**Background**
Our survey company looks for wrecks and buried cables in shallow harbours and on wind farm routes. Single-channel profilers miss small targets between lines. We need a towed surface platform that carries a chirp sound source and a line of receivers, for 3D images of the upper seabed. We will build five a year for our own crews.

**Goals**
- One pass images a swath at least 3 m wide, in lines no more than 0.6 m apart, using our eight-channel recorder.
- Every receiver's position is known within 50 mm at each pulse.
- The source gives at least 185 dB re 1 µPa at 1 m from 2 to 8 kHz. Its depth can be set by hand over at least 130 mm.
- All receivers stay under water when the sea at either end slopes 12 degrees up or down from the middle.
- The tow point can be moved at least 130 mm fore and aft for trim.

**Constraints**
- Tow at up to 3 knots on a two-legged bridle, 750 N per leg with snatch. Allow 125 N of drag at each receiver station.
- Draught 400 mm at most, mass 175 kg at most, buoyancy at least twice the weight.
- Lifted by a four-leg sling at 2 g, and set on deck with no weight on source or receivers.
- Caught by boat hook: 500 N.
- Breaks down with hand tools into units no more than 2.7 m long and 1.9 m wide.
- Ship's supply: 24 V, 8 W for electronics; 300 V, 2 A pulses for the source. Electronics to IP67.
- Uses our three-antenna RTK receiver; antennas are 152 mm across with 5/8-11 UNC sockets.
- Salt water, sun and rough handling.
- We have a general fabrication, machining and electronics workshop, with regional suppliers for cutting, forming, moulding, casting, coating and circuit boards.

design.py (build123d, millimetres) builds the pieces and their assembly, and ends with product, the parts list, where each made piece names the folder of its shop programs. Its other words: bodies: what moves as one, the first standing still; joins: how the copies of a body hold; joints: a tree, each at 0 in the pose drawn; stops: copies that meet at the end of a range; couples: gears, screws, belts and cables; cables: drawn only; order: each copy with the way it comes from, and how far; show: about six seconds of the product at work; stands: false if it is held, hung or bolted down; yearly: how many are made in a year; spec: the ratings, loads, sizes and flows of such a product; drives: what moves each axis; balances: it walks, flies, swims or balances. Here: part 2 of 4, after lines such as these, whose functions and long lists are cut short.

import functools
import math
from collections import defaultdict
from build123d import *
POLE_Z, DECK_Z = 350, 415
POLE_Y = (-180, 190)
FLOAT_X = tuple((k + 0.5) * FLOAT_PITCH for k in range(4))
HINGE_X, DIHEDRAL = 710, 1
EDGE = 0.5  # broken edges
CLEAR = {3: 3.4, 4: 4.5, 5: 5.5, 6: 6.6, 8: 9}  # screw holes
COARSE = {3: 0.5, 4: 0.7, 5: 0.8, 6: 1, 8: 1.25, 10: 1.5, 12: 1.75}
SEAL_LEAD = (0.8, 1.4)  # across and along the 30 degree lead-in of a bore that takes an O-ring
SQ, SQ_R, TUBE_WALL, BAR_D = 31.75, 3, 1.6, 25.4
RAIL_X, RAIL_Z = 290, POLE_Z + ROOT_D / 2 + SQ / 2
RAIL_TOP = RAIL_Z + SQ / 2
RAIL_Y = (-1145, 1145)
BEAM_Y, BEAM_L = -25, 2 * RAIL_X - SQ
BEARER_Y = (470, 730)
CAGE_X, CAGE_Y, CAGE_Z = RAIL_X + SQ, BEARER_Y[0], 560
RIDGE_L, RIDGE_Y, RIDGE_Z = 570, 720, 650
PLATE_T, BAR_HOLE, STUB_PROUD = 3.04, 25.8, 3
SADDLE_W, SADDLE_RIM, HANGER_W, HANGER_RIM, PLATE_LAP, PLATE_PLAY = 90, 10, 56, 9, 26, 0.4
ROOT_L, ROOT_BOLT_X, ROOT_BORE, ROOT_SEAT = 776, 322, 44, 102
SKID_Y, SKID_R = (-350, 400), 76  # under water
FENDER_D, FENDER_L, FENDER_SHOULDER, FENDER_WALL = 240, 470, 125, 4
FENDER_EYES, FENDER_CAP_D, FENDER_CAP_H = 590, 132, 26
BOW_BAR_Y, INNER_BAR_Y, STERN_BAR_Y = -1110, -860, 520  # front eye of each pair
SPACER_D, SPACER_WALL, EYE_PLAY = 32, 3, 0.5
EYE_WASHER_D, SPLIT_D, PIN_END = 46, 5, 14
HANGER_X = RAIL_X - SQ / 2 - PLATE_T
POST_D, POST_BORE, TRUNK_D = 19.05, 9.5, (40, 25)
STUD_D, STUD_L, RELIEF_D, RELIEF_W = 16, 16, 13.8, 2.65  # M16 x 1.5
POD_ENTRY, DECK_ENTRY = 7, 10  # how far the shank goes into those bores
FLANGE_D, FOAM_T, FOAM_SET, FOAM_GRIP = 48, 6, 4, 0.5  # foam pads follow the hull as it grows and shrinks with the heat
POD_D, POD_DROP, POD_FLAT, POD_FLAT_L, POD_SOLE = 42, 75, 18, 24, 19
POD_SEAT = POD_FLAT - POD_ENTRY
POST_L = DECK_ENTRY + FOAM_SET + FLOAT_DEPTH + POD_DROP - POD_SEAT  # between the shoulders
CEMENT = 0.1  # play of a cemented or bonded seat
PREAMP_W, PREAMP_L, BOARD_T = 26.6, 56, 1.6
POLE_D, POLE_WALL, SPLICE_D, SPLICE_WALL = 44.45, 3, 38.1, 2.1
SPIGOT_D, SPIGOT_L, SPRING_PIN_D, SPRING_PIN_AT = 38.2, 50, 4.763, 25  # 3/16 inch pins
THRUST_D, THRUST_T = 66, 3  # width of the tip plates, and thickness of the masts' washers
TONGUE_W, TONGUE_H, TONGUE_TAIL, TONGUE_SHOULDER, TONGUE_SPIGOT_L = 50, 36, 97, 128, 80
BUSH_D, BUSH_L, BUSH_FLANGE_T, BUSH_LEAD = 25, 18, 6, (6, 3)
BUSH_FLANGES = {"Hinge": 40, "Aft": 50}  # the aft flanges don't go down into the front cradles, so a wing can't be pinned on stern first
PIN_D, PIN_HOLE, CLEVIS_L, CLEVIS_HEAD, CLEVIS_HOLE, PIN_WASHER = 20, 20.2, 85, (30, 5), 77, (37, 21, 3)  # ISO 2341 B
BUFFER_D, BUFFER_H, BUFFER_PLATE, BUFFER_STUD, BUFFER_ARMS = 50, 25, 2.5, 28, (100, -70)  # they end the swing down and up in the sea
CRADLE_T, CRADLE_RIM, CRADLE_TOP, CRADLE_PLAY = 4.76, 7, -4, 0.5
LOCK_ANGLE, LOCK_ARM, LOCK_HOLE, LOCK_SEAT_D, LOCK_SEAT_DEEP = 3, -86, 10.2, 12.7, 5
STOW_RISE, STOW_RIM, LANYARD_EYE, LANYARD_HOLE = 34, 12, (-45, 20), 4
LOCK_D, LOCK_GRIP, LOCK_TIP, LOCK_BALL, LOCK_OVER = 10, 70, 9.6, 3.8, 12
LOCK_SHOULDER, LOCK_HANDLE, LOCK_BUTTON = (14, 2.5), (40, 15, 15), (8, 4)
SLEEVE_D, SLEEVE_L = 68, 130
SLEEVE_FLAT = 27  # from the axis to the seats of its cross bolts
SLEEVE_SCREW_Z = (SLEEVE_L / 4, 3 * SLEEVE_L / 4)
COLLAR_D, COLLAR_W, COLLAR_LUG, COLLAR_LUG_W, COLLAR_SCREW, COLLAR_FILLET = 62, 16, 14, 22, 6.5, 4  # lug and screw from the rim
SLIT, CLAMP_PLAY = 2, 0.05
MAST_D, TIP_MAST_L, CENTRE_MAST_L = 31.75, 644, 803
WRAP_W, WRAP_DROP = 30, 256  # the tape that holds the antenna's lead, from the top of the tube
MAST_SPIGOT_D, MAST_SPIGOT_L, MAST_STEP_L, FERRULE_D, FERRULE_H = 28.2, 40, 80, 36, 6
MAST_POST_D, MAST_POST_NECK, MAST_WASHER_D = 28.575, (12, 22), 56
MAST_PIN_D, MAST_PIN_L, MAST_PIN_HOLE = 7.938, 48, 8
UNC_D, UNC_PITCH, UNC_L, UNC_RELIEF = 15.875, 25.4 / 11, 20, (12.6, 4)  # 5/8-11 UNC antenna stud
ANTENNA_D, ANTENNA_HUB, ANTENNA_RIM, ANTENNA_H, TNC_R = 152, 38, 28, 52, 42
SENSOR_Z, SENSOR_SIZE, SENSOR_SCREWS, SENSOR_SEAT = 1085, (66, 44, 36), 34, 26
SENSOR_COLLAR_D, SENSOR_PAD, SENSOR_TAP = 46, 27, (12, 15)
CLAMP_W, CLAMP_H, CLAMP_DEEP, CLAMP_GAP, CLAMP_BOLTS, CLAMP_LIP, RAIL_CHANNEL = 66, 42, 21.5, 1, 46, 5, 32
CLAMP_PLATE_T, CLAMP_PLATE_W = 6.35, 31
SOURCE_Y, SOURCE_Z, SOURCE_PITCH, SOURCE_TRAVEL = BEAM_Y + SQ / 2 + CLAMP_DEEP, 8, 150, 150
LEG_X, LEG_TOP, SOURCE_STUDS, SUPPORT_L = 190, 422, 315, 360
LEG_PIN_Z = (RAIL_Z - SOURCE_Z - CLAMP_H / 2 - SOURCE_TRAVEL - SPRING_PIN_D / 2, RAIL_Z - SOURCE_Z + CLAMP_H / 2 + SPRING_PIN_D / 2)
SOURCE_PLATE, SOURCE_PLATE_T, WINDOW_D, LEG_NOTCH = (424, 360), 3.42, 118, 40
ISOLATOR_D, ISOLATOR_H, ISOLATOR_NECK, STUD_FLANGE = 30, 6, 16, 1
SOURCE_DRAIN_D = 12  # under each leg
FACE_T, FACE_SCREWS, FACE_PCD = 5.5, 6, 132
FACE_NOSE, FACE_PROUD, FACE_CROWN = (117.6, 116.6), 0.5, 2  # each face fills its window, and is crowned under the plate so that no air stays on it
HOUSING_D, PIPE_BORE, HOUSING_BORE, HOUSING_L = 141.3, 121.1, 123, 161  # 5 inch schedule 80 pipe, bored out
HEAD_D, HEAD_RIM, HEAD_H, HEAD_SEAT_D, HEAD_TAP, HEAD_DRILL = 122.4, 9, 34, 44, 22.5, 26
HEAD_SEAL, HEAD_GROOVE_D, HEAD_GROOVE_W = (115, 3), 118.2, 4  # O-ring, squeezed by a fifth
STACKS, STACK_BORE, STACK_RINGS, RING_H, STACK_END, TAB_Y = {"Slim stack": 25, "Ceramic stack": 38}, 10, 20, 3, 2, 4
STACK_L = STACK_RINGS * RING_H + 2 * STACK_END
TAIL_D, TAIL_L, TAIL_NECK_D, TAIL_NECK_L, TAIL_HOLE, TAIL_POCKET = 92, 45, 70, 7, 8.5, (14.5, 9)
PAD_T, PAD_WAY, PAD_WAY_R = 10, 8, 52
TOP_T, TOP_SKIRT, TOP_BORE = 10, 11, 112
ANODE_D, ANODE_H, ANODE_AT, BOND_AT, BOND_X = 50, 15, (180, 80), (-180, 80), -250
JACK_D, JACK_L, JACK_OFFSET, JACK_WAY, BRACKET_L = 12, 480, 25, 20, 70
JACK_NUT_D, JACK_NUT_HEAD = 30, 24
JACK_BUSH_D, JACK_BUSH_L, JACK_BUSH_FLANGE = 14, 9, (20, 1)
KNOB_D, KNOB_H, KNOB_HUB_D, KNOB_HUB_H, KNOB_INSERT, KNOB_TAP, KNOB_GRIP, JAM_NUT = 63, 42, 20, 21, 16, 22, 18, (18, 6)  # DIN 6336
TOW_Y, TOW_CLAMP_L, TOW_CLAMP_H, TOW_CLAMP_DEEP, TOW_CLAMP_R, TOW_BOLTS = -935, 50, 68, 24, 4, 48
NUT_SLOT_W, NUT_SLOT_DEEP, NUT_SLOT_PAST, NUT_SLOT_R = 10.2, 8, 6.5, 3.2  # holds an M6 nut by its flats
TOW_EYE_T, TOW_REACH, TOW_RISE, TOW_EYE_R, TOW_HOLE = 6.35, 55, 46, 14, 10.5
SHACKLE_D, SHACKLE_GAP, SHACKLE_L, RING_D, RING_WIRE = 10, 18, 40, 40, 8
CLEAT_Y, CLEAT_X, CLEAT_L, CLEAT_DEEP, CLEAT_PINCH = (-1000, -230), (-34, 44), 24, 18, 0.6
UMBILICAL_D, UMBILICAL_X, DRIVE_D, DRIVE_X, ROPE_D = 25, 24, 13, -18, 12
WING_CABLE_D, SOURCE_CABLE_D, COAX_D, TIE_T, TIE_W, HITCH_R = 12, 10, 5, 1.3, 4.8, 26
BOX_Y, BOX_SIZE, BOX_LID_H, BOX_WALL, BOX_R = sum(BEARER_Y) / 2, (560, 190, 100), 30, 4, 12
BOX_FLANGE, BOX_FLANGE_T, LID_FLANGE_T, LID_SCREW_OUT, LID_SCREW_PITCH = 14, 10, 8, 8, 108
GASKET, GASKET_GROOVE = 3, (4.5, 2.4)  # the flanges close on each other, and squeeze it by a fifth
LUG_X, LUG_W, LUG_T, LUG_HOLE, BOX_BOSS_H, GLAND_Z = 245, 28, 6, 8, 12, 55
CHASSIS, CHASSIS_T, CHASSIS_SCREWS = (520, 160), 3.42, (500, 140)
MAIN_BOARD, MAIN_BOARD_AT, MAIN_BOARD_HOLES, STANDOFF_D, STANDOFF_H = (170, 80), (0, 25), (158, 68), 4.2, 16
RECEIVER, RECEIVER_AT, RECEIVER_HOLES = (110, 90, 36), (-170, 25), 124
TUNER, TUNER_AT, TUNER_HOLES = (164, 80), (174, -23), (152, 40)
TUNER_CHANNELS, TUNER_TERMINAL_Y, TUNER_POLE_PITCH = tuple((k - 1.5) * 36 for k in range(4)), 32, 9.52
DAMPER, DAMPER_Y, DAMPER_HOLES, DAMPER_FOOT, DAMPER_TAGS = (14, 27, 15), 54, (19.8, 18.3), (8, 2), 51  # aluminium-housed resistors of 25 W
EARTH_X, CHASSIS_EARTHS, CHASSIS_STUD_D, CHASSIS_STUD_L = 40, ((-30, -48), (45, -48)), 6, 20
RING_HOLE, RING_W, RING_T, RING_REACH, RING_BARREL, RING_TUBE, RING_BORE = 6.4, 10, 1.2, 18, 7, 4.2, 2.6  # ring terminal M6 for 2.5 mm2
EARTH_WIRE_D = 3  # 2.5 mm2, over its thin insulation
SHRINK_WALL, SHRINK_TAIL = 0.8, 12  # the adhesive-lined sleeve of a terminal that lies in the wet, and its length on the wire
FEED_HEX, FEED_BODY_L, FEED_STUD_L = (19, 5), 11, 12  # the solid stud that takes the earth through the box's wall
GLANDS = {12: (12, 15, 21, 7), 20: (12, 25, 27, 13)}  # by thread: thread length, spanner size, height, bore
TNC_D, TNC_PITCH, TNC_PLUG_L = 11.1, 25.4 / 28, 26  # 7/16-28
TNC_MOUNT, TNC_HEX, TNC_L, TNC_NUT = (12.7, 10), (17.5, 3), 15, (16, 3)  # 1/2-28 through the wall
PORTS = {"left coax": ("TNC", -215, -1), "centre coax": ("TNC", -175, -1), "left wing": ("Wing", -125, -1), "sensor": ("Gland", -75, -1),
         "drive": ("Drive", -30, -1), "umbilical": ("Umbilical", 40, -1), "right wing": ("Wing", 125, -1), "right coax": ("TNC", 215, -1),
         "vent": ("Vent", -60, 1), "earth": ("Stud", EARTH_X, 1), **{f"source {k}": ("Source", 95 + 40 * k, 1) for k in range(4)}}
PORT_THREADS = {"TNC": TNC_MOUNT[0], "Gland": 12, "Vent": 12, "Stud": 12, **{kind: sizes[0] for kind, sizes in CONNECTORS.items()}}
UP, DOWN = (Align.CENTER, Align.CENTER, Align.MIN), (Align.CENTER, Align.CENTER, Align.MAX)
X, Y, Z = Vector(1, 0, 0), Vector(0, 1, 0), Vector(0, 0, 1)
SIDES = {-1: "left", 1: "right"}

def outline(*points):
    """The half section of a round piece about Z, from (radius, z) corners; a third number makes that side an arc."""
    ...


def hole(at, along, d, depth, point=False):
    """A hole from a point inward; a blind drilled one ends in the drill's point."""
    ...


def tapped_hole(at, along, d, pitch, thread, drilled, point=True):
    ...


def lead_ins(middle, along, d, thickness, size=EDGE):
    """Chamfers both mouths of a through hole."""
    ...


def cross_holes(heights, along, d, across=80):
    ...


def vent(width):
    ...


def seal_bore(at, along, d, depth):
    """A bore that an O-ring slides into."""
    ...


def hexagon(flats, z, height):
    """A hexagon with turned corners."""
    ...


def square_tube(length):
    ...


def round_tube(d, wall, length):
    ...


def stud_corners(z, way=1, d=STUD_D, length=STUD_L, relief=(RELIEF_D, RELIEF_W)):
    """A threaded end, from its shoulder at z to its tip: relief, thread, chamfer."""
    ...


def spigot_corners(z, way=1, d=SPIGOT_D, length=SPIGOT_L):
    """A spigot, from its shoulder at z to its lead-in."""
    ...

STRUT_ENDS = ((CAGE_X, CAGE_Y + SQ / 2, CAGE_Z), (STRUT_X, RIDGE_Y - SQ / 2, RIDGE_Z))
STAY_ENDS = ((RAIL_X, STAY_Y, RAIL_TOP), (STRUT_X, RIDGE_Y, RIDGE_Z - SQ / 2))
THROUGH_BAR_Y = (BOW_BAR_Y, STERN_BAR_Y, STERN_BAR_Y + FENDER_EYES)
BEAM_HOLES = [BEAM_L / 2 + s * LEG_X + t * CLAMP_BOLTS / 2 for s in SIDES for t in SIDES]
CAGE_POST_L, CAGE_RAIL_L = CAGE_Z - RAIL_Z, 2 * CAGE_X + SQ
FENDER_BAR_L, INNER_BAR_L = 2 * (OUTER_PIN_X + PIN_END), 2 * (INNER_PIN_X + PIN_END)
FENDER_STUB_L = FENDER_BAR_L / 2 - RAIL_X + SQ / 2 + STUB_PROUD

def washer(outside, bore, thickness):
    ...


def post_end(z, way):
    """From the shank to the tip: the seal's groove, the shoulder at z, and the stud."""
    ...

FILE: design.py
def cradle(flange):
    """The wing is lowered until the flanges of its bushes lie in these; then the pins go in by hand."""
    r = flange / 2 + CRADLE_PLAY
    with BuildPart() as seat:
        with BuildSketch() as flat:
            with Locations((0, CRADLE_TOP)):
                Rectangle(2 * (r + CRADLE_RIM), r + CRADLE_RIM + CRADLE_TOP, align=(Align.CENTER, Align.MAX))
            Circle(r, mode=Mode.SUBTRACT)
            fillet(flat.vertices().filter_by(lambda v: abs(v.X) > r / 2), 2)
        extrude(amount=CRADLE_T)
    return seat.part


def make_hinge_cradle():
    return cradle(BUSH_FLANGES["Hinge"])


def make_aft_cradle():
    return cradle(BUSH_FLANGES["Aft"])


def make_tongue():
    """Its origin is the pivot; x points up. The buffers are screwed into its underside, and the groove in its tail bears on the lock pin."""
    with BuildPart() as tongue:
        with Locations((0, 0, -TONGUE_TAIL)):
            Box(TONGUE_H, TONGUE_W, TONGUE_TAIL + TONGUE_SHOULDER, align=UP)
        revolve(outline((0, TONGUE_SHOULDER), *spigot_corners(TONGUE_SHOULDER, length=TONGUE_SPIGOT_L)))
        cross_holes([0], Y, BUSH_D)
        lead_ins((0, 0, 0), Y, BUSH_D, TONGUE_W)
        cross_holes(BUFFER_ARMS, X, 10)
        hole(((TONGUE_H + LOCK_SEAT_D) / 2 - LOCK_SEAT_DEEP, -TONGUE_W / 2, LOCK_ARM), Y, LOCK_SEAT_D, TONGUE_W)
        cross_holes([TONGUE_SHOULDER + SPRING_PIN_AT], Y, SPRING_PIN_D)
    return tongue.part


def flanged_bush(flange):
    """The cone on its flange leads the tongue in between the cheeks."""
    r, body, bore = flange / 2, (BUSH_D - CEMENT) / 2, PIN_HOLE / 2
    with BuildPart() as bush:
        revolve(outline((bore, -BUSH_L), (body - EDGE, -BUSH_L), (body, EDGE - BUSH_L), (body, 0), (r, 0), (r, BUSH_FLANGE_T - BUSH_LEAD[1]),
                        (r - BUSH_LEAD[0], BUSH_FLANGE_T), (bore, BUSH_FLANGE_T)))
        lead_ins(Z * (BUSH_FLANGE_T - BUSH_L) / 2, Z, PIN_HOLE, BUSH_FLANGE_T + BUSH_L)
    return bush.part


def make_hinge_bush():
    return flanged_bush(BUSH_FLANGES["Hinge"])


def make_aft_bush():
    return flanged_bush(BUSH_FLANGES["Aft"])


def make_buffer_plate():
    with BuildPart() as plate:
        Cylinder(BUFFER_D / 2, BUFFER_PLATE, align=UP)
        shank(10, BUFFER_STUD)
    return plate.part


def make_buffer():
    with BuildPart() as rubber:
        with Locations((0, 0, BUFFER_PLATE)):
            Cylinder(BUFFER_D / 2, BUFFER_H - BUFFER_PLATE, align=UP)
        fillet(rubber.faces().sort_by(Axis.Z)[-1].edges(), 2)
    return rubber.part


def make_lock_pin():
    """With its balls out, and the button that lets them in."""
    (shoulder, t), (button, rise) = LOCK_SHOULDER, LOCK_BUTTON
    with BuildPart() as pin:
        Cylinder(LOCK_D / 2, LOCK_GRIP + LOCK_TIP, align=DOWN)
        chamfer(pin.edges().sort_by(Axis.Z)[0], 1.5)
        Cylinder(shoulder / 2, t, align=UP)
        Cylinder(button / 2, t + LOCK_HANDLE[2] + rise, align=UP)
        with Locations(*[(s * (LOCK_OVER - LOCK_BALL) / 2, 0, -LOCK_GRIP - LOCK_BALL / 2) for s in SIDES]):
            Sphere(LOCK_BALL / 2)
    return pin.part


def make_lock_handle():
    length, width, height = LOCK_HANDLE
    with BuildPart() as handle:
        with BuildSketch(Plane.XY.offset(LOCK_SHOULDER[1])):
            SlotOverall(length, width)
        extrude(amount=height)
        fillet(handle.edges().filter_by(Plane.XY), 1.5)
        hole((0, 0, 0), Z, LOCK_BUTTON[0], 2 * height)
        hole(((width - length) / 2, 0, 0), Z, LANYARD_HOLE, 2 * height)
    return handle.part


def make_splice_sleeve():
    """Half a sleeve. Two cross bolts draw a pair onto both tubes, whatever their tolerance, and pin the tubes together."""
    r, small, large = SLEEVE_D / 2, (SPLICE_D + CLAMP_PLAY) / 2, (POLE_D + CLAMP_PLAY) / 2
    with BuildPart() as half:
        revolve(outline((small + 1, 0), (r - 4, 0), (r, 4), (r, SLEEVE_L - 1), (r - 1, SLEEVE_L), (large + 1, SLEEVE_L), (large, SLEEVE_L - 1),
                        (large, SLEEVE_L / 2), (small, SLEEVE_L / 2), (small, 1)))
        with Locations((0, SLIT / 2, 0)):
            Box(2 * SLEEVE_D, SLEEVE_FLAT - SLIT / 2, SLEEVE_L, align=(Align.CENTER, Align.MIN, Align.MIN), mode=Mode.INTERSECT)
        cross_holes(SLEEVE_SCREW_Z, Y, CLEAR[6])
    return half.part


def collar_plan(d, pad=0):
    with BuildSketch() as plan:
        Circle(d / 2)
        Rectangle(d / 2 + COLLAR_LUG, COLLAR_LUG_W, align=(Align.MAX, Align.CENTER))
        if pad:
            Rectangle(pad, d, align=(Align.MIN, Align.CENTER))
        fillet(plan.vertices().filter_by(lambda v: v.X < -1 or (pad and v.X > pad - 1)), COLLAR_FILLET)
    return plan.sketch


def slit_collar(d, tube_d, pad=0):
    screw = (-d / 2 - COLLAR_SCREW, 0, COLLAR_W / 2)
    with BuildPart() as ring:
        extrude(collar_plan(d, pad), amount=COLLAR_W)
        hole((0, 0, 0), Z, tube_d + CLAMP_PLAY, COLLAR_W)
        lead_ins(Z * COLLAR_W / 2, Z, tube_d + CLAMP_PLAY, COLLAR_W)
        hole(screw, Y, CLEAR[6], COLLAR_LUG_W)
        hole(screw, -Y, 6, COLLAR_LUG_W)
        Box(d, SLIT, COLLAR_W, align=(Align.MAX, Align.CENTER, Align.MIN), mode=Mode.SUBTRACT)
    return ring.part


def make_collar():
    return slit_collar(COLLAR_D, POLE_D)


def make_stub_collar():
    return slit_collar(COLLAR_D, POLE_D)


def make_sensor_collar():
    with BuildPart() as ring:
        add(slit_collar(SENSOR_COLLAR_D, MAST_D, SENSOR_PAD))
        for s in SIDES:
            tapped_hole((SENSOR_PAD, s * SENSOR_SCREWS / 2, COLLAR_W / 2), -X, 4, COARSE[4], *SENSOR_TAP)
    return ring.part


# ---------------------------------------------------------------- masts
MAST_POST_L = POST_L - DECK_ENTRY
MAST_POST_PIN = POD_DROP - POD_SEAT - FOAM_SET - THRUST_T - MAST_PIN_D / 2
MAST_POST_BOLT = MAST_POST_L + THRUST_T + MAST_STEP_L / 2


def mast_tube(length):
    with BuildPart() as tube:
        round_tube(MAST_D, TUBE_WALL, length)
        cross_holes([MAST_STEP_L / 2], Y, CLEAR[6])
    return tube.part


def make_tip_mast():
    return mast_tube(TIP_MAST_L)


def make_centre_mast():
    return mast_tube(CENTRE_MAST_L)


def make_mast_post():
    """The front post of a tip float: it steps the mast through deck and keel."""
    r = MAST_POST_D / 2
    with BuildPart() as post:
        revolve(outline((0, -STUD_L), *post_end(0, -1)[::-1], (POST_D / 2, MAST_POST_NECK[0]), (r, MAST_POST_NECK[1]), (r, MAST_POST_L - EDGE),
                        *spigot_corners(MAST_POST_L, 1, MAST_SPIGOT_D, THRUST_T + MAST_STEP_L)))
        cross_holes([MAST_POST_PIN], Y, MAST_PIN_HOLE)
        cross_holes([MAST_POST_BOLT], Y, CLEAR[6])
    return post.part


def make_mast_pin():
    """Of the post's own alloy, since it is always under water."""
    with BuildPart() as pin:
        Cylinder(MAST_PIN_D / 2, MAST_PIN_L, align=UP)
    return pin.part


def make_mast_washer():
    return washer(MAST_WASHER_D, MAST_POST_D + PLATE_PLAY, THRUST_T)


def make_mast_pad():
    return washer(MAST_WASHER_D, MAST_POST_D - FOAM_GRIP, FOAM_T)


def make_antenna_stud():
    r = FERRULE_D / 2
    with BuildPart() as top:
        revolve(outline(*spigot_corners(0, -1, MAST_SPIGOT_D, MAST_SPIGOT_L)[::-1], (r, 0), (r, FERRULE_H - EDGE), (r - EDGE, FERRULE_H),
                        *stud_corners(FERRULE_H, 1, UNC_D, UNC_L, UNC_RELIEF), (0, FERRULE_H + UNC_L)))
    return top.part


def make_antenna_base():
    r, hub = ANTENNA_D / 2, ANTENNA_HUB / 2
    with BuildPart() as base:
        revolve(outline((0, 0), (hub, 0), (hub + 2, 14), (r - 14, 17), (r, ANTENNA_RIM, -22), (0, ANTENNA_RIM)))
        hole((0, 0, 0), Z, UNC_D, UNC_L + 4)
        with Locations((TNC_R, 0, 2)):
            Cylinder(TNC_D / 2, 16, align=UP)  # TNC socket
    return base.part


def make_radome():
    r = ANTENNA_D / 2
    with BuildPart() as dome:
        revolve(outline((0, ANTENNA_RIM), (r, ANTENNA_RIM), (r - 14, ANTENNA_H - 10, -16), (0, ANTENNA_H, -200)))
    return dome.part


def make_tnc_plug():
    with BuildPart() as plug:
        revolve(outline((TNC_D / 2, -9), (7.5, -9), (7.5, 6), (4.5, 8), (4, TNC_PLUG_L), (COAX_D / 2, TNC_PLUG_L), (COAX_D / 2, 18), (0, 18), (0, 0), (TNC_D / 2, 0)))
    return plug.part


def make_inertial_sensor():
    with BuildPart() as sensor:
        Box(*SENSOR_SIZE, align=UP)
        fillet(sensor.edges().filter_by(Axis.Z), 6)
        fillet(sensor.faces().sort_by(Axis.Z)[-1].edges(), 3)
        for s in SIDES:
            hole((s * SENSOR_SCREWS / 2, 0, 0), Z, CLEAR[4], SENSOR_SEAT)
            hole((s * SENSOR_SCREWS / 2, 0, SENSOR_SEAT), Z, 8, SENSOR_SIZE[2])
        hole((0, -SENSOR_SIZE[1] / 2, SENSOR_SIZE[2] / 2), Y, COAX_D, 8)  # moulded-in lead
    return sensor.part


# ---------------------------------------------------------------- clamps and tow points
def make_tube_clamp():
    """Half a clamp for a 1 1/4 inch tube along Y; two lips on its back straddle the beam, which lies on z = 0."""
    with BuildPart() as half:
        with Locations((0, 0, -CLAMP_LIP)):
            Box(CLAMP_W, CLAMP_H, CLAMP_LIP + CLAMP_DEEP - CLAMP_GAP / 2, align=UP)
        fillet(half.edges().filter_by(Axis.Y).group_by(Axis.Z)[-1], 2)
        Box(CLAMP_W, RAIL_CHANNEL, CLAMP_LIP, align=DOWN, mode=Mode.SUBTRACT)
        hole((0, -CLAMP_H / 2, CLAMP_DEEP), Y, MAST_D + CLAMP_PLAY, CLAMP_H)
        for s in SIDES:
            hole((s * CLAMP_BOLTS / 2, 0, 0), Z, CLEAR[6], CLAMP_DEEP)
    return half.part


def make_clamp_plate():
    """Spreads the bolts' pull over the back of a tube clamp."""
    with BuildPart() as plate:
        with BuildSketch():
            RectangleRounded(CLAMP_W, CLAMP_PLATE_W, 4)
            with GridLocations(CLAMP_BOLTS, 1, 2, 1):
                Circle(CLEAR[6] / 2, mode=Mode.SUBTRACT)
        extrude(amount=CLAMP_PLATE_T)
    return plate.part


def make_rail_clamp():
    """Half a clamp for a square rail along Y; its back lies on z = 0."""
    with BuildPart() as half:
        Box(TOW_CLAMP_H, TOW_CLAMP_L, TOW_CLAMP_DEEP - CLAMP_GAP / 2, align=UP)
        fillet(half.edges().filter_by(Axis.Z), TOW_CLAMP_R)
        with Locations((0, 0, TOW_CLAMP_DEEP)):
            Box(RAIL_CHANNEL, TOW_CLAMP_L, SQ + CLAMP_PLAY, mode=Mode.SUBTRACT)
        for s in SIDES:
            hole((s * TOW_BOLTS / 2, 0, 0), Z, CLEAR[6], TOW_CLAMP_DEEP)
        with BuildSketch():  # slots for the nuts, open above and below
            with Locations(*[(s * (TOW_BOLTS / 2 - NUT_SLOT_PAST + TOW_CLAMP_H / 4), 0) for s in SIDES]):
                RectangleRounded(TOW_CLAMP_H / 2, NUT_SLOT_W, NUT_SLOT_R)
        extrude(amount=NUT_SLOT_DEEP, mode=Mode.SUBTRACT)
    return half.part


def make_tow_eye():
    """Lies on the inboard side of the clamp; x runs forward and y up."""
    back, low, nose = -TOW_CLAMP_L / 2, -TOW_CLAMP_H / 2, TOW_REACH + TOW_EYE_R
    with BuildPart() as eye:
        with BuildSketch() as flat:
            with BuildLine():
                Polyline((TOW_REACH, TOW_RISE + TOW_EYE_R), (-back, TOW_RISE + TOW_EYE_R), (back, -low), (back, low), (-back, low),
                         (-back, TOW_RISE - TOW_EYE_R), (TOW_REACH, TOW_RISE - TOW_EYE_R))
                ThreePointArc((TOW_REACH, TOW_RISE - TOW_EYE_R), (nose, TOW_RISE), (TOW_REACH, TOW_RISE + TOW_EYE_R))
            make_face()
            fillet(flat.vertices().filter_by(lambda v: v.X < TOW_REACH - 1), 8)
            with Locations((TOW_REACH, TOW_RISE)):
                Circle(TOW_HOLE / 2, mode=Mode.SUBTRACT)
            with GridLocations(1, TOW_BOLTS, 1, 2):
                Circle(CLEAR[6] / 2, mode=Mode.SUBTRACT)
        extrude(amount=TOW_EYE_T)
    return eye.part


SHACKLE_BOW = SHACKLE_L + SHACKLE_D  # from the pin to the middle of the bow's wire


def make_shackle():
    """The pin lies along Z and the bow points along X."""
    r = (SHACKLE_GAP + SHACKLE_D) / 2
    with BuildPart() as bow:
        with BuildLine(Plane.XZ):
            Line((0, r), (SHACKLE_BOW - r, r))
            ThreePointArc((SHACKLE_BOW - r, r), (SHACKLE_BOW, 0), (SHACKLE_BOW - r, -r))
            Line((SHACKLE_BOW - r, -r), (0, -r))
        with BuildSketch(Plane.YZ):
            with Locations((0, r)):
                Circle(SHACKLE_D / 2)
        sweep()
        with Locations((0, 0, r), (0, 0, -r)):
            Cylinder(SHACKLE_D + 0.5, SHACKLE_D + 0.4)
        hole((0, 0, 0), -Z, SHACKLE_D, 2 * r)
        hole((0, 0, 0), Z, SHACKLE_D + 0.2, 2 * r)
    return bow.part


def make_shackle_pin():
    half = SHACKLE_GAP / 2 + SHACKLE_D + 0.2
    with BuildPart() as pin:
        Cylinder(SHACKLE_D / 2, 2 * half)
        with Locations((0, 0, half)):
            Cylinder(8, 3, align=UP)
            with Locations((0, 0, 9)):
                Cylinder(8, 5, rotation=(90, 0, 0))
                Cylinder(2, 5, rotation=(90, 0, 0), mode=Mode.SUBTRACT)
    return pin.part


def make_bridle_ring():
    with BuildPart() as ring:
        Torus((RING_D + RING_WIRE) / 2, RING_WIRE / 2)
    return ring.part


def make_cable_cleat():
    """Half a cleat for the umbilical and the drive cable, which run along Y."""
    with BuildPart() as half:
        with Locations((sum(CLEAT_X) / 2, 0)):
            Box(CLEAT_X[1] - CLEAT_X[0], CLEAT_L, CLEAT_DEEP, align=UP)
        fillet(half.edges().filter_by(Axis.Y).group_by(Axis.Z)[0], 4)
        for x, d in ((UMBILICAL_X, UMBILICAL_D), (DRIVE_X, DRIVE_D)):
            hole((x, -CLEAT_L / 2, CLEAT_DEEP + CLEAT_PINCH), Y, d, CLEAT_L)
        hole((0, 0, 0), Z, CLEAR[6], CLEAT_DEEP)
    return half.part


def band(core_d, cable_d, width):
    """A band drawn round a tube on Z and the cable that lies against it toward X."""
    x, lean = (core_d + cable_d) / 2, (core_d - cable_d) / (core_d + cable_d)
    with BuildPart() as tie:
        for grow, mode in ((TIE_T, Mode.ADD), (0, Mode.SUBTRACT)):
            big, small, rise = core_d / 2 + grow, cable_d / 2 + grow, math.sqrt(1 - lean ** 2)
            with BuildSketch():
                with BuildLine():
                    back = ThreePointArc((big * lean, big * rise), (-big, 0), (big * lean, -big * rise))
                    front = ThreePointArc((x + small * lean, -small * rise), (x + small, 0), (x + small * lean, small * rise))
                    Line(back @ 1, front @ 0)
                    Line(front @ 1, back @ 0)
                make_face()
            extrude(amount=width / 2, both=True, mode=mode)
    return tie.part


def cable_tie(core_d, cable_d):
    with BuildPart() as tie:
        add(band(core_d, cable_d, TIE_W))
        with Locations((-core_d / 2 - 3, 0, 0)):
            Box(5.6, 8, 7.9)
    return tie.part


def make_pole_tie():
    return cable_tie(POLE_D, WING_CABLE_D)


def make_splice_tie():
    return cable_tie(SPLICE_D, WING_CABLE_D)


def make_mast_band():
    return band(MAST_D, COAX_D, WRAP_W)


# ---------------------------------------------------------------- source
SOURCE_SPOTS = [(s * SOURCE_PITCH / 2, t * SOURCE_PITCH / 2) for s in SIDES for t in SIDES]
STUD_SPOTS = [(s * LEG_X, t * SOURCE_STUDS / 2) for s in SIDES for t in SIDES]
FACE_SPOTS = [(FACE_PCD / 2 * math.cos(a), FACE_PCD / 2 * math.sin(a)) for a in (math.tau * (k + 0.25) / FACE_SCREWS for k in range(FACE_SCREWS))]
FACE_TAP = (14, 17)  # thread and drilled depth
LEG_L, CRADLE_BEAM_L = LEG_TOP - SQ, 2 * LEG_X - SQ
JACK_Y = SOURCE_Y + JACK_OFFSET
BRACKET_HOLE = JACK_Y - BEAM_Y - SQ / 2
JACK_NUT_PIN = SQ + EYE_PLAY + SPLIT_D / 2  # from its head


def make_support_bar():
    """The leg that stands on its middle drains through it."""
    with BuildPart() as bar:
        square_tube(SUPPORT_L)
        cross_holes([SUPPORT_L / 2], Y, SOURCE_DRAIN_D)
    return bar.part


def make_source_leg():
    with BuildPart() as leg:
        round_tube(MAST_D, TUBE_WALL, LEG_L)
        cross_holes([z - SQ for z in LEG_PIN_Z], Y, SPRING_PIN_D)
    return leg.part


def make_cradle_beam():
    with BuildPart() as beam:
        square_tube(CRADLE_BEAM_L)
        cross_holes([CRADLE_BEAM_L / 2], X, BAR_HOLE)
        vent(SQ)
    return beam.part


def make_jack_bracket():
    with BuildPart() as bracket:
        square_tube(BRACKET_L)
        cross_holes([BRACKET_HOLE], Y, JACK_BUSH_D)
    return bracket.part


def make_jack_nut():
    """Lies through the cradle's beam, and can turn in it to follow the screw."""
    r, length = JACK_NUT_D / 2, JACK_NUT_PIN + PIN_END / 2
    with BuildPart() as nut:
        revolve(outline((0, JACK_NUT_HEAD), (r - 1, JACK_NUT_HEAD), (r, JACK_NUT_HEAD - 1), (r, 0), *spigot_corners(0, -1, BAR_D, length)))
        cross_holes([JACK_OFFSET - SQ / 2], Y, JACK_D)
        cross_holes([-JACK_NUT_PIN], X, SPLIT_D)
    return nut.part


def make_jack_screw():
    with BuildPart() as rod:
        shank(JACK_D, JACK_L)
    return rod.part


def make_jack_bush():
    bore, body, (flange, t) = JACK_D / 2 + 0.03, JACK_BUSH_D / 2, JACK_BUSH_FLANGE
    with BuildPart() as bush:
        revolve(outline((bore, t), (flange / 2, t), (flange / 2, 0), (body, 0), (body, t - JACK_BUSH_L + 0.8), (body - 0.45, t - JACK_BUSH_L), (bore, t - JACK_BUSH_L)))
    return bush.part


def make_jack_knob():
    with BuildPart() as knob:
        with BuildSketch(Plane.XY.offset(KNOB_HUB_H)) as star:
            Circle(KNOB_D / 2)
            with PolarLocations(0.56 * KNOB_D, 7):
                Circle(0.15 * KNOB_D, mode=Mode.SUBTRACT)
            fillet(star.vertices(), 4)
        extrude(amount=KNOB_H - KNOB_HUB_H)
        with Locations((0, 0, KNOB_H - 0.9 * KNOB_D)):
            Sphere(0.9 * KNOB_D, mode=Mode.INTERSECT)
        Cylinder(KNOB_HUB_D / 2, KNOB_HUB_H, align=UP)
        hole((0, 0, 0), Z, KNOB_INSERT, KNOB_TAP + 1)
    return knob.part


def make_knob_insert():
    with BuildPart() as insert:
        Cylinder(KNOB_INSERT / 2, KNOB_TAP + 1, align=UP)
        hole((0, 0, 0), Z, JACK_D, KNOB_TAP)
    return insert.part


def make_anode():
    with BuildPart() as anode:
        add(washer(ANODE_D, CLEAR[8], ANODE_H))
        fillet(anode.faces().sort_by(Axis.Z)[-1].outer_wire().edges(), 5)
        hole((0, 0, 0), Z, CLEAR[8] + 1, 2 * STUD_FLANGE)
    return anode.part


def make_source_plate():
    with BuildPart() as plate:
        with BuildSketch():
            RectangleRounded(*SOURCE_PLATE, 20)
            with GridLocations(SOURCE_PLATE[0], 1, 2, 1):
                SlotCenterToCenter(SOURCE_PLATE[0] - 2 * LEG_X, LEG_NOTCH, mode=Mode.SUBTRACT)
            with Locations(*STUD_SPOTS):
                Circle(ISOLATOR_NECK / 2 + 0.1, mode=Mode.SUBTRACT)
            with Locations(*SOURCE_SPOTS):
                Circle(WINDOW_D / 2, mode=Mode.SUBTRACT)
                with Locations(*FACE_SPOTS):
                    Circle(5 / 2, mode=Mode.SUBTRACT)
            with Locations((0, JACK_OFFSET)):
                Circle(JACK_WAY / 2, mode=Mode.SUBTRACT)
        extrude(amount=SOURCE_PLATE_T)
    return plate.part


def make_isolator():
    with BuildPart() as bush:
        Cylinder(ISOLATOR_D / 2, ISOLATOR_H, align=UP)
        Cylinder(ISOLATOR_NECK / 2, SOURCE_PLATE_T / 2 - 0.1, align=DOWN)
        Cylinder(9 / 2, 4 * ISOLATOR_H, mode=Mode.SUBTRACT)
    return bush.part


def make_weld_stud(d, length):
    with BuildPart() as stud:
        Cylinder({6: 7.5, 8: 9}[d] / 2, STUD_FLANGE, align=UP)
        Cylinder(d / 2, length, align=UP)
        chamfer(stud.faces().sort_by(Axis.Z)[-1].edges(), 0.6)
    return stud.part


def make_acoustic_face():
    """Cast on the head under a cap, in the primed mouth of the housing; the head's O-ring is its dam, and a second seal behind it."""
    r, (root, rim), low = HOUSING_BORE / 2, (d / 2 for d in FACE_NOSE), -SOURCE_PLATE_T - FACE_PROUD
    crown_r = (rim ** 2 + FACE_CROWN ** 2) / (2 * FACE_CROWN)
    with BuildPart() as face:
        revolve(outline((0, low - FACE_CROWN), (rim, low, -crown_r), (root, 0), (r + SEAL_LEAD[0], 0), (r, SEAL_LEAD[1]), (r, FACE_T), (0, FACE_T)))
    return face.part


def make_transducer_housing():
    with BuildPart() as housing:
        Cylinder(HOUSING_D / 2, HOUSING_L, align=UP)
        seal_bore((0, 0, 0), Z, HOUSING_BORE, HOUSING_L)
        for x, y in FACE_SPOTS:
            tapped_hole((x, y, 0), Z, 4, COARSE[4], *FACE_TAP)
    return housing.part


def make_head_mass():
    r, root = HEAD_D / 2, HEAD_GROOVE_D / 2
    low, high = ((HEAD_RIM + s * HEAD_GROOVE_W) / 2 for s in SIDES)
    with BuildPart() as head:
        revolve(outline((0, 0), (r - EDGE, 0), (r, EDGE), (r, low), (root, low), (root, high), (r, high), (r, HEAD_RIM), (HEAD_SEAT_D / 2, HEAD_H), (0, HEAD_H)))
        tapped_hole((0, 0, HEAD_H), -Z, 8, COARSE[8], HEAD_TAP, HEAD_DRILL)
    return head.part


def make_stack(d):
    """Two wires bus the electrodes in turn; there is an insulator at each end, and the top one keeps them from an earthed shim."""
    with BuildPart() as stack:
        round_tube(d, (d - STACK_BORE) / 2, STACK_L)
        with Locations(*[(d / 2, -(-1) ** k * TAB_Y, STACK_END + k * RING_H) for k in range(STACK_RINGS + 1)], (d / 2, 0, STACK_L - 0.5)):
            Box(5, 3, 0.5)
        with Locations(*[(d / 2 + 1.5, s * TAB_Y, STACK_L / 2) for s in SIDES]):
            Cylinder(0.75, STACK_RINGS * RING_H)
    return stack.part


def make_tail_mass():
    r, neck = TAIL_D / 2, TAIL_NECK_D / 2
    with BuildPart() as tail:
        revolve(outline((0, 0), (r - 1, 0), (r, 1), (r, TAIL_L - TAIL_NECK_L), (neck, TAIL_L - TAIL_NECK_L),
                        (neck, TAIL_L - 1), (neck - 1, TAIL_L), (0, TAIL_L)))
        hole((0, 0, 0), Z, TAIL_HOLE, TAIL_L)
        hole((0, 0, TAIL_L), -Z, *TAIL_POCKET)
    return tail.part

def make_tail_pad():
    with BuildPart() as pad:
        add(washer(HOUSING_BORE - 0.2, TAIL_NECK_D, PAD_T))
        hole((PAD_WAY_R, 0, 0), Z, PAD_WAY, PAD_T)
    return pad.part


def make_transducer_cap():
    r, skirt = HOUSING_D / 2, (HOUSING_BORE - CEMENT) / 2
    with BuildPart() as cap:
        revolve(outline((0, 0), (TOP_BORE / 2, 0), (TOP_BORE / 2, -TOP_SKIRT), (skirt - 1, -TOP_SKIRT), (skirt, 1 - TOP_SKIRT), (skirt, 0),
                        (r, 0), (r, TOP_T - 3), (r - 3, TOP_T), (0, TOP_T)))
        hole((0, 0, 0), Z, 20, TOP_T)
    return cap.part


# ---------------------------------------------------------------- junction box
def grid(size):
    return [(s * size[0] / 2, t * size[1] / 2) for s in SIDES for t in SIDES]


def board_holes(size):
    return [(s * size[0] / 2, t * size[1] / 2) for s in (-1, 0, 1) for t in SIDES]


STANDOFF_SPOTS = [(at[0] + x, at[1] + y) for at, size in ((MAIN_BOARD_AT, MAIN_BOARD_HOLES), (TUNER_AT, TUNER_HOLES)) for x, y in board_holes(size)]
RECEIVER_SPOTS = [(RECEIVER_AT[0] + s * RECEIVER_HOLES / 2, RECEIVER_AT[1]) for s in SIDES]
DAMPER_SPOTS = [(TUNER_AT[0] + x + s * DAMPER_HOLES[0] / 2, DAMPER_Y + s * DAMPER_HOLES[1] / 2) for x in TUNER_CHANNELS for s in SIDES]
CHASSIS_TAPS = RECEIVER_SPOTS + DAMPER_SPOTS
LUG_SPOTS = grid((2 * LUG_X, BEARER_Y[1] - BEARER_Y[0]))
LID_SPOTS = [((k - 2.5) * LID_SCREW_PITCH, s * (BOX_SIZE[1] / 2 + LID_SCREW_OUT)) for s in SIDES for k in range(6)]
LID_SPOTS += [(s * (BOX_SIZE[0] / 2 + LID_SCREW_OUT), 0) for s in SIDES]
RECEIVER_TNC = (-35, 0, 35)


def box_plan(out=0, inside=None):
    """The box's outline set out by so much, or the band between two such outlines."""
    with BuildSketch() as plan:
        for by, mode in ((out, Mode.ADD), (inside, Mode.SUBTRACT)):
            if by is not None:
                RectangleRounded(BOX_SIZE[0] + 2 * by, BOX_SIZE[1] + 2 * by, BOX_R + by, mode=mode)
    return plan.sketch


def make_box_base():
    top = Pos(0, 0, BOX_SIZE[2])
    with BuildPart() as base:
        extrude(box_plan(), amount=BOX_WALL)
        extrude(box_plan(0, -BOX_WALL), amount=BOX_SIZE[2])
        extrude(top * box_plan(BOX_FLANGE, -BOX_WALL), amount=-BOX_FLANGE_T)
        extrude(top * box_plan(GASKET_GROOVE[0] / 2, -GASKET_GROOVE[0] / 2), amount=-GASKET_GROOVE[1], mode=Mode.SUBTRACT)
        with BuildSketch():
            with GridLocations(2 * LUG_X, 1, 2, 1):
                SlotCenterToCenter(BEARER_Y[1] - BEARER_Y[0], LUG_W, rotation=90)
        extrude(amount=LUG_T)
        with Locations(*grid(CHASSIS_SCREWS)):
            Cylinder(6, BOX_BOSS_H, align=UP)
        for x, y in grid(CHASSIS_SCREWS):
            hole((x, y, BOX_BOSS_H), -Z, 4, 8)
        for x, y in LID_SPOTS:
            hole((x, y, BOX_SIZE[2]), -Z, 4, BOX_FLANGE_T)
        for x, y in LUG_SPOTS:
            hole((x, y, 0), Z, LUG_HOLE, LUG_T)
        for kind, x, side in PORTS.values():
            hole((x, side * BOX_SIZE[1] / 2, GLAND_Z), Y * -side, PORT_THREADS[kind] + 0.2, BOX_WALL)
    return base.part


def make_box_gasket():
    with BuildPart() as gasket:
        extrude(box_plan(GASKET / 2, -GASKET / 2), amount=GASKET)
    return gasket.part


def make_box_lid():
    with BuildPart() as lid:
        extrude(box_plan(0, -BOX_WALL), amount=BOX_LID_H)
        extrude(Pos(0, 0, BOX_LID_H) * box_plan(), amount=-BOX_WALL)
        fillet(lid.faces().sort_by(Axis.Z)[-1].edges(), 3)
        extrude(box_plan(BOX_FLANGE, -BOX_WALL), amount=LID_FLANGE_T)
        for x, y in LID_SPOTS:
            hole((x, y, 0), Z, CLEAR[4], LID_FLANGE_T)
    return lid.part


def make_box_vent():
    thread, flats = GLANDS[12][:2]
    with BuildPart() as plug:
        add(hexagon(flats + 2, 0, 6))
        Cylinder(PORT_THREADS["Vent"] / 2, thread - 1, align=DOWN)
        hole((0, 0, 0), -Z, 6, thread)
    return plug.part


def make_tnc_socket():
    with BuildPart() as socket:
        add(hexagon(TNC_HEX[0], 0, TNC_HEX[1]))
        Cylinder(TNC_D / 2, TNC_L, align=UP)
        Cylinder(TNC_MOUNT[0] / 2, TNC_MOUNT[1], align=DOWN)
    return socket.part


def make_chassis():
    with BuildPart() as plate:
        with BuildSketch():
            RectangleRounded(*CHASSIS, 6)
            for spots, d in ((grid(CHASSIS_SCREWS), CLEAR[4]), (STANDOFF_SPOTS, STANDOFF_D), (CHASSIS_EARTHS, CHASSIS_STUD_D), (CHASSIS_TAPS, 3)):
                with Locations(*spots):
                    Circle(d / 2, mode=Mode.SUBTRACT)
        extrude(amount=CHASSIS_T)
    return plate.part


def make_standoff():
    return washer(STANDOFF_D, 3, STANDOFF_H)


def bare_board(size, holes):
    with BuildPart() as board:
        with BuildSketch():
            Rectangle(*size)
            with Locations(*board_holes(holes)):
                Circle(3.2 / 2, mode=Mode.SUBTRACT)
        extrude(amount=BOARD_T)
    return board.part


def make_distribution_board():
    return bare_board(MAIN_BOARD, MAIN_BOARD_HOLES)


def make_tuning_board():
    return bare_board(TUNER, TUNER_HOLES)


def make_damping_resistor():
    """Lies along Y, on two diagonal feet; it sheds up to 2 W into the chassis."""
    (width, length, height), (foot, t) = DAMPER, DAMPER_FOOT
    feet = [(s * DAMPER_HOLES[0] / 2, s * DAMPER_HOLES[1] / 2) for s in SIDES]
    with BuildPart() as resistor:
        Box(*DAMPER, align=UP)
        with Locations(*[(x, 0, height) for x in (-width / 4, 0, width / 4)]):
            Box(1.5, length, 3, mode=Mode.SUBTRACT)  # cooling ribs
        with Locations(*feet):
            Box(foot, foot, t, align=UP)
            Cylinder(3.2 / 2, t, align=UP, mode=Mode.SUBTRACT)
        with Locations((0, 0, height / 2)):
            Cylinder(1, DAMPER_TAGS, rotation=(90, 0, 0))  # solder tags
    return resistor.part


def make_rtk_receiver():
    with BuildPart() as receiver:
        Box(*RECEIVER, align=UP)
        fillet(receiver.edges().filter_by(Axis.X).group_by(Axis.Z)[-1], 4)
        Box(RECEIVER_HOLES + 12, 40, 2, align=UP)
        for s in SIDES:
            hole((s * RECEIVER_HOLES / 2, 0, 0), Z, CLEAR[3], 2)
        with Locations(Plane((0, -RECEIVER[1] / 2, RECEIVER[2] / 2), x_dir=X, z_dir=-Y)):
            with Locations(*[(x, 0) for x in RECEIVER_TNC]):
                Cylinder(4, 10, align=UP)  # antenna connectors
        with Locations((RECEIVER[0] / 2, 30, RECEIVER[2] / 2 + 5)):
            Box(8, 20, 10)  # power and data connector
    return receiver.part


def make_sealed_lug():
    """A tube that is pressed shut into its palm; its wire leaves along X."""
    start = RING_REACH - RING_BARREL
    with BuildPart() as lug:
        with BuildSketch():
            Circle(RING_W / 2)
            with Locations((RING_W / 4, 0)):
                Rectangle(RING_W / 2 + 0.2, RING_W)
            Circle(RING_HOLE / 2, mode=Mode.SUBTRACT)
        extrude(amount=RING_T)
        for x, width, height, r in ((RING_W / 2, RING_W, RING_T, 0.2 * RING_T), (start, RING_TUBE, RING_TUBE, RING_TUBE / 2 - 0.02)):
            with BuildSketch(Plane.YZ.offset(x)):  # the flat palm opens into the tube
                with Locations((0, height / 2)):
                    RectangleRounded(width, height, r)
        loft()
        with Locations(Plane((start, 0, RING_TUBE / 2), z_dir=X)):
            round_tube(RING_TUBE, (RING_TUBE - RING_BORE) / 2, RING_BARREL)
    return lug.part


def make_earth_lug():
    """For the dry inside of the box."""
    with BuildPart() as lug:
        add(make_sealed_lug())
        with Locations((RING_REACH - RING_BARREL + 1.3, 0, RING_TUBE)):
            Cylinder(0.8, RING_TUBE, mode=Mode.SUBTRACT)  # to see that the wire is home
    return lug.part


def make_lug_sleeve():
    """As shrunk: its adhesive seals it to the barrel and to the wire's insulation."""
    barrel, wire, neck, end = RING_TUBE / 2, EARTH_WIRE_D / 2, RING_BARREL + 2, RING_BARREL + SHRINK_TAIL
    with BuildPart() as sleeve:
        revolve(outline((barrel, 0), (barrel + SHRINK_WALL, 0), (barrel + SHRINK_WALL, RING_BARREL), (wire + SHRINK_WALL, neck), (wire + SHRINK_WALL, end),
                        (wire, end), (wire, RING_BARREL), (barrel, RING_BARREL)))
    return sleeve.part


def make_earth_bushing():
    """Solid from end to end, so no water can creep along the earth into the box."""
    with BuildPart() as bushing:
        add(hexagon(FEED_HEX[0], 0, FEED_HEX[1]))
        Cylinder(PORT_THREADS["Stud"] / 2, FEED_BODY_L, align=DOWN)
        Cylinder(CHASSIS_STUD_D / 2, FEED_HEX[1] + FEED_STUD_L, align=UP)
        Cylinder(CHASSIS_STUD_D / 2, FEED_BODY_L + FEED_STUD_L, align=DOWN)
        chamfer([*bushing.faces().sort_by(Axis.Z)[0].edges(), *bushing.faces().sort_by(Axis.Z)[-1].edges()], 0.6)
    return bushing.part


def make_chassis_stud():
    with BuildPart() as stud:
        Cylinder(CHASSIS_STUD_D / 2, CHASSIS_STUD_L, align=UP)
        chamfer(stud.faces().sort_by(Axis.Z)[-1].edges(), 0.6)
    return stud.part


def make_gland(d):
    thread, flats, height, bore = GLANDS[d]
    with BuildPart() as gland:
        add(hexagon(flats, 0, 0.24 * height))
        add(hexagon(flats, 0.29 * height, 0.35 * height))
        revolve(outline((0, 1 - thread), (d / 2, 1 - thread), (d / 2, 1), (0.46 * flats, 1), (0.46 * flats, 0.7 * height),
                        (bore / 2 + 1, height, -0.42 * flats), (0, height)))
        Cylinder(bore / 2, 2 * height, mode=Mode.SUBTRACT)
    return gland.part


# ---------------------------------------------------------------- standard fasteners
HEX_FLATS = {6: 10, 8: 13, 12: 18}
NYLOC_H = {6: (5.2, 7), 8: (6.8, 9.2), 12: (10.8, 14.4)}  # of the metal, and in all


def shank(d, length):
    c = min(0.6, 0.12 * d)
    revolve(outline((0, 0), (d / 2, 0), (d / 2, c - length), (d / 2 - c, -length), (0, -length)))


def key_socket(flats, top, depth):
    with BuildSketch(Plane.XY.offset(top)) as socket:
        RegularPolygon(flats / 2, 6, major_radius=False)
    extrude(socket.sketch, amount=-depth, mode=Mode.SUBTRACT)


def make_hex_bolt(d, length):
    with BuildPart() as bolt:
        add(hexagon(HEX_FLATS[d], 0, {6: 4, 8: 5.3}[d]))
        shank(d, length)
    return bolt.part


def make_cap_screw(d, length):
    head, key = {4: (7, 3), 5: (8.5, 4), 6: (10, 5), 8: (13, 6)}[d]
    with BuildPart() as screw:
        Cylinder(head / 2, d, align=UP)
        chamfer(screw.faces().sort_by(Axis.Z)[-1].edges(), d / 10)
        shank(d, length)
        key_socket(key, d, 0.55 * d)
    return screw.part


def make_button_screw(d, length):
    r, k = 0.95 * d, 0.55 * d
    with BuildPart() as screw:
        revolve(outline((0, 0), (r, 0), (r, 0.15 * k), (0.4 * r, k, -1.2 * d), (0, k)))
        shank(d, length)
        key_socket(0.625 * d, k, 0.6 * k)
    return screw.part


def make_pan_screw(d, length):
    head, k = {3: (5.6, 2.4), 4: (8, 3.1)}[d]
    with BuildPart() as screw:
        Cylinder(head / 2, k, align=UP)
        fillet(screw.faces().sort_by(Axis.Z)[-1].edges(), k / 2)
        shank(d, length)
        with Locations(*[Location((0, 0, k), (0, 0, a)) for a in (0, 90)]):
            Box(head / 2, d / 5, k, mode=Mode.SUBTRACT)
    return screw.part


def make_nyloc_nut(d):
    flats, (metal, height) = HEX_FLATS[d], NYLOC_H[d]
    with BuildPart() as nut:
        add(hexagon(flats, 0, metal))
        with Locations((0, 0, metal)):
            Cone(0.47 * flats, 0.4 * flats, height - metal, align=UP)
        hole((0, 0, 0), Z, d, height)
    return nut.part


def make_lock_nut(d, flats, height):
    with BuildPart() as nut:
        add(hexagon(flats, 0, height))
        hole((0, 0, 0), Z, d, height)
    return nut.part


def make_clevis_pin():
    (head, k), r = CLEVIS_HEAD, PIN_D / 2
    with BuildPart() as pin:
        revolve(outline((0, k), (head / 2 - 2, k), (head / 2, k - 2), (head / 2, 0), (r, 0), (r, 4 - CLEVIS_L), (r - 2.3, -CLEVIS_L), (0, -CLEVIS_L)))
        cross_holes([-CLEVIS_HOLE], X, SPLIT_D)
    return pin.part


def make_split_pin(nominal, length, shaft):
    """As fitted: its legs are wrapped round the shaft, where they catch on nothing."""
    d = 0.9 * nominal
    with BuildPart() as pin:
        with Locations((0, 0, d / 4)):
            Cylinder(d / 2, shaft + 3 * d / 4, align=DOWN)
        with Locations(Location((0, 0, d), (90, 0, 0))):
            Torus(0.7 * d, 0.3 * d)
        for s in SIDES:
            with BuildSketch(Plane.YZ):
                with Locations((0, -shaft - 0.2 * d)):
                    Rectangle(0.8 * d, 0.4 * d)
            revolve(axis=Axis((0, 0, -shaft / 2), Y * s), revolution_arc=math.degrees(2 * (length - shaft) / (shaft + d / 2)))
    return pin.part


def make_spring_pin():
    with BuildPart() as pin:
        Cylinder(SPRING_PIN_D / 2, POLE_D)
        chamfer(pin.edges().filter_by(GeomType.CIRCLE), 0.5)
        Cylinder(SPRING_PIN_D / 2 - 1, POLE_D, mode=Mode.SUBTRACT)
        Box(0.6, SPRING_PIN_D, POLE_D, align=(Align.CENTER, Align.MIN, Align.CENTER), mode=Mode.SUBTRACT)
    return pin.part


# ---------------------------------------------------------------- where the copies sit, and how they go together
PLACES, BODIES, JOINS, ORDER, CABLES, JOINTS, STOPS, COUPLES = defaultdict(list), {"frame": []}, [], [], [], [], [], []


class Site:
    """A place on one body; points and directions are given in its own axes."""

    def __init__(self, body, base=Location()):
        self.body, self.base = body, base

    def at(self, point, axis=Z, across=X):
        across = Y if abs(Vector(axis).dot(Vector(across))) > 0.99 else across
        return Site(self.body, self.base * Plane(point, x_dir=across, z_dir=axis).location)

    def add(self, piece, point=(0, 0, 0), axis=Z, across=X):
        PLACES[piece].append(self.at(point, axis, across).base)
        copy = f"{piece}-{len(PLACES[piece])}"
        BODIES.setdefault(self.body, []).append(copy)
        return copy

    def point(self, point):
        return list((self.base * Pos(point)).position)

    def way(self, direction):
        return list((Vector(self.point(direction)) - self.base.position).normalized())

    def spot(self, point, direction):
        return [self.body, self.point(point), self.way(direction)]

    def put(self, copies, way=None, travel=30):
        step = {"put": [copies] if isinstance(copies, str) else copies}
        return step if way is None else {**step, "from": self.way(way), "travel": travel}

    def in_place(self, copies, how):
        return {**self.put(copies), "in_place": how}

    def moved(self, copies, *moves):
        origin = self.base.position
        return {**self.put(copies), "path": [list(Vector(self.point(move)) - origin) for move in moves]}


def group(steps):
    """Steps that are done aside, on the bench."""
    name = f"{steps[0]['put'][0].lstrip('@')} set"
    ORDER.append({"group": name, "steps": steps})
    return "@" + name


def join(kind, copy, *others):
    JOINS.extend([copy, other, kind] for other in others)


def cable(d, finish, *spots):
    CABLES.append({"d": d, "finish": finish, "through": list(spots)})


def backward(spots):
    return [[body, point, [-v for v in way]] for body, point, way in reversed(spots)]


FRAME, SOURCE = Site("frame"), Site("source", Pos(0, SOURCE_Y, SOURCE_Z))
WINGS = {s: Site(f"{side} wing", Pos(s * HINGE_X, 0, POLE_Z) * Rot(0, -s * DIHEDRAL, 0) * Pos(-s * HINGE_X, 0, -POLE_Z)) for s, side in SIDES.items()}
DECKS = {(s, k): (WINGS[s] if k else FRAME).at((s * x, 0, DECK_Z)) for s in SIDES for k, x in enumerate(FLOAT_X)}
BOX, EARTH = FRAME.at((0, BOX_Y, RAIL_TOP)), FRAME.at((EARTH_X, BEARER_Y[1] + SQ / 2, RAIL_Z), Y, -X)
BOND = (FRAME.at((BOND_X, BEAM_Y + SQ / 2, RAIL_Z), Y, -Z), SOURCE.at((*BOND_AT, SQ + ISOLATOR_H + SOURCE_PLATE_T), Z, Y))
RAILS, HANGERS, BOW_SPACERS, TOW_RINGS, ANTENNAS, CHEEKS = {}, {}, {}, {}, {}, {}


def plug_end(site, piece, tube, point, way):
    plug = site.add(piece, point, way)
    join("press", plug, tube)
    ORDER.append(site.put(plug, way, 15))


def weld_frame():
    """The seams are TIG fillets, made in a jig and pickled; the earth studs are shot on."""
    f = FRAME
    beam = f.add("Mast beam", (-BEAM_L / 2, BEAM_Y, RAIL_Z), X, Y)
    seat = f.add("Mast seat", (0, BEAM_Y, RAIL_TOP))
    spine = f.add("Spine", (0, RAIL_Y[0], RAIL_Z), Y)
    bearers = [f.add("Box bearer", (-BEAM_L / 2, y, RAIL_Z), X, Y) for y in BEARER_Y]
    RAILS.update({s: f.add("Rail", (s * RAIL_X, RAIL_Y[0], RAIL_Z), Y) for s in SIDES})
    bars = [f.add("Fender bar", (-FENDER_BAR_L / 2, y, RAIL_Z), X, Y) for y in THROUGH_BAR_Y]
    roots = [f.add("Root tube", (-ROOT_L / 2, y, POLE_Z), X, Z) for y in POLE_Y]
    cage_rail = f.add("Cage rail", (-CAGE_RAIL_L / 2, CAGE_Y, CAGE_Z), X, Y)
    ridge = f.add("Ridge bar", (-RIDGE_L / 2, RIDGE_Y, RIDGE_Z), X, Y)
    bracket = f.add("Jack bracket", (0, BEAM_Y + SQ / 2, RAIL_Z), Y)
    saddles = {s: [f.add("Root saddle", (s * (RAIL_X - SQ / 2), y, POLE_Z), X * -s, Y * -s) for y in POLE_Y] for s in SIDES}
    join("weld", beam, seat, spine, bracket)
    join("weld", spine, bars[0], roots[0])

    def sleeved(tube, way, middles):  # the sleeves' welds are dressed flush
        sleeves = [f.add("Crush sleeve", Vector(x, y, RAIL_Z) - way * SQ / 2, way) for x, y in middles]
        join("weld", tube, *sleeves)
        return group([f.put(tube), f.put(sleeves, way, 40)])

    ORDER.extend([f.put(sleeved(beam, Y, [(z - BEAM_L / 2, BEAM_Y) for z in BEAM_HOLES])), f.put(seat, Z, 40), f.put(bracket, Y),
                  f.put(sleeved(spine, Z, [(0, y) for y in CLEAT_Y]), -Y), f.put(RAILS[-1], -X),
                  *[f.put(sleeved(bearer, Z, [(s * LUG_X, y) for s in SIDES]), Z, 40) for bearer, y in zip(bearers, BEARER_Y)],
                  f.put(RAILS[1], X), f.put(bars, X, FENDER_BAR_L)])
    for k, root in enumerate(roots):
        join("weld", root, *[saddles[s][k] for s in SIDES])
        ORDER.append(f.put(group([f.put(root), *[f.put(saddles[s][k], X * s, 130) for s in SIDES]]), -Z, 100))
    stubs, posts, struts, stays = [], [], [], []
    for s, rail in RAILS.items():
        skid = f.add("Skid", (s * RAIL_X, sum(SKID_Y) / 2, 0), Z, Y)
        HANGERS[s] = [f.add("Bar hanger", (s * HANGER_X, INNER_BAR_Y + y, POLE_Z), X * s, Y * s) for y in (0, FENDER_EYES)]
        stubs.append(f.add("Fender stub", (s * (FENDER_BAR_L / 2 - FENDER_STUB_L), BOW_BAR_Y + FENDER_EYES, RAIL_Z), X * s, Y))
        posts.append(f.add("Cage post", (s * CAGE_X, CAGE_Y, RAIL_Z - SQ / 2)))
        for piece, ends, normal, copies in (("Cage strut", STRUT_ENDS, Y, struts), ("Cage stay", STAY_ENDS, Z, stays)):
            a, b = (Vector(s * x, y, z) for x, y, z in ends)
            axis = (b - a).normalized()
            copies.append(f.add(piece, a, axis, (axis * axis.dot(normal) - normal).normalized()))
        join("weld", rail, beam, *bearers, *bars, *saddles[s], skid, *HANGERS[s], stubs[-1], posts[-1], stays[-1])
        join("weld", cage_rail, posts[-1], struts[-1])
        join("weld", ridge, struts[-1], stays[-1])
        ORDER.extend([f.put(skid, -Z), f.put(HANGERS[s], X * -s), f.put([stubs[-1], posts[-1]], X * s, 50)])
    ORDER.extend([f.put(cage_rail, Z), f.put(struts, Y), f.put(ridge, Y), f.put(stays, Y, 60)])
    for site, tube in ((EARTH, bearers[1]), (BOND[0], beam)):
        stud = site.add("Earth stud")
        join("weld", tube, stud)
        ORDER.append(site.put(stud, Z))
    ends = [(RAILS[s], (s * RAIL_X, y, RAIL_Z), Y * t) for s in SIDES for t, y in zip(SIDES, RAIL_Y)] + [(spine, (0, RAIL_Y[0], RAIL_Z), -Y)]
    ends += [(cage_rail, (s * CAGE_RAIL_L / 2, CAGE_Y, CAGE_Z), X * s) for s in SIDES] + [(ridge, (s * RIDGE_L / 2, RIDGE_Y, RIDGE_Z), X * s) for s in SIDES]
    for end in (*ends, (bracket, (0, BEAM_Y + SQ / 2 + BRACKET_L, RAIL_Z), Y)):
        plug_end(f, "Tube plug", *end)
    for bar, y in zip(bars, THROUGH_BAR_Y):
        for s in SIDES:
            plug_end(f, "Bar plug", bar, (s * FENDER_BAR_L / 2, y, RAIL_Z), X * s)
    for s, stub in zip(SIDES, stubs):
        for t, x in zip(SIDES, (FENDER_BAR_L / 2 - FENDER_STUB_L, FENDER_BAR_L / 2)):
            plug_end(f, "Bar plug", stub, (s * x, BOW_BAR_Y + FENDER_EYES, RAIL_Z), X * (s * t))
    return bracket


def fender(x, y, z):
    site = FRAME.at((x, y + FENDER_EYES / 2, z), Y)
    return [site.add("Fender"), *[site.add("Fender end", Z * (s * FENDER_L / 2), Z * s) for s in SIDES]]
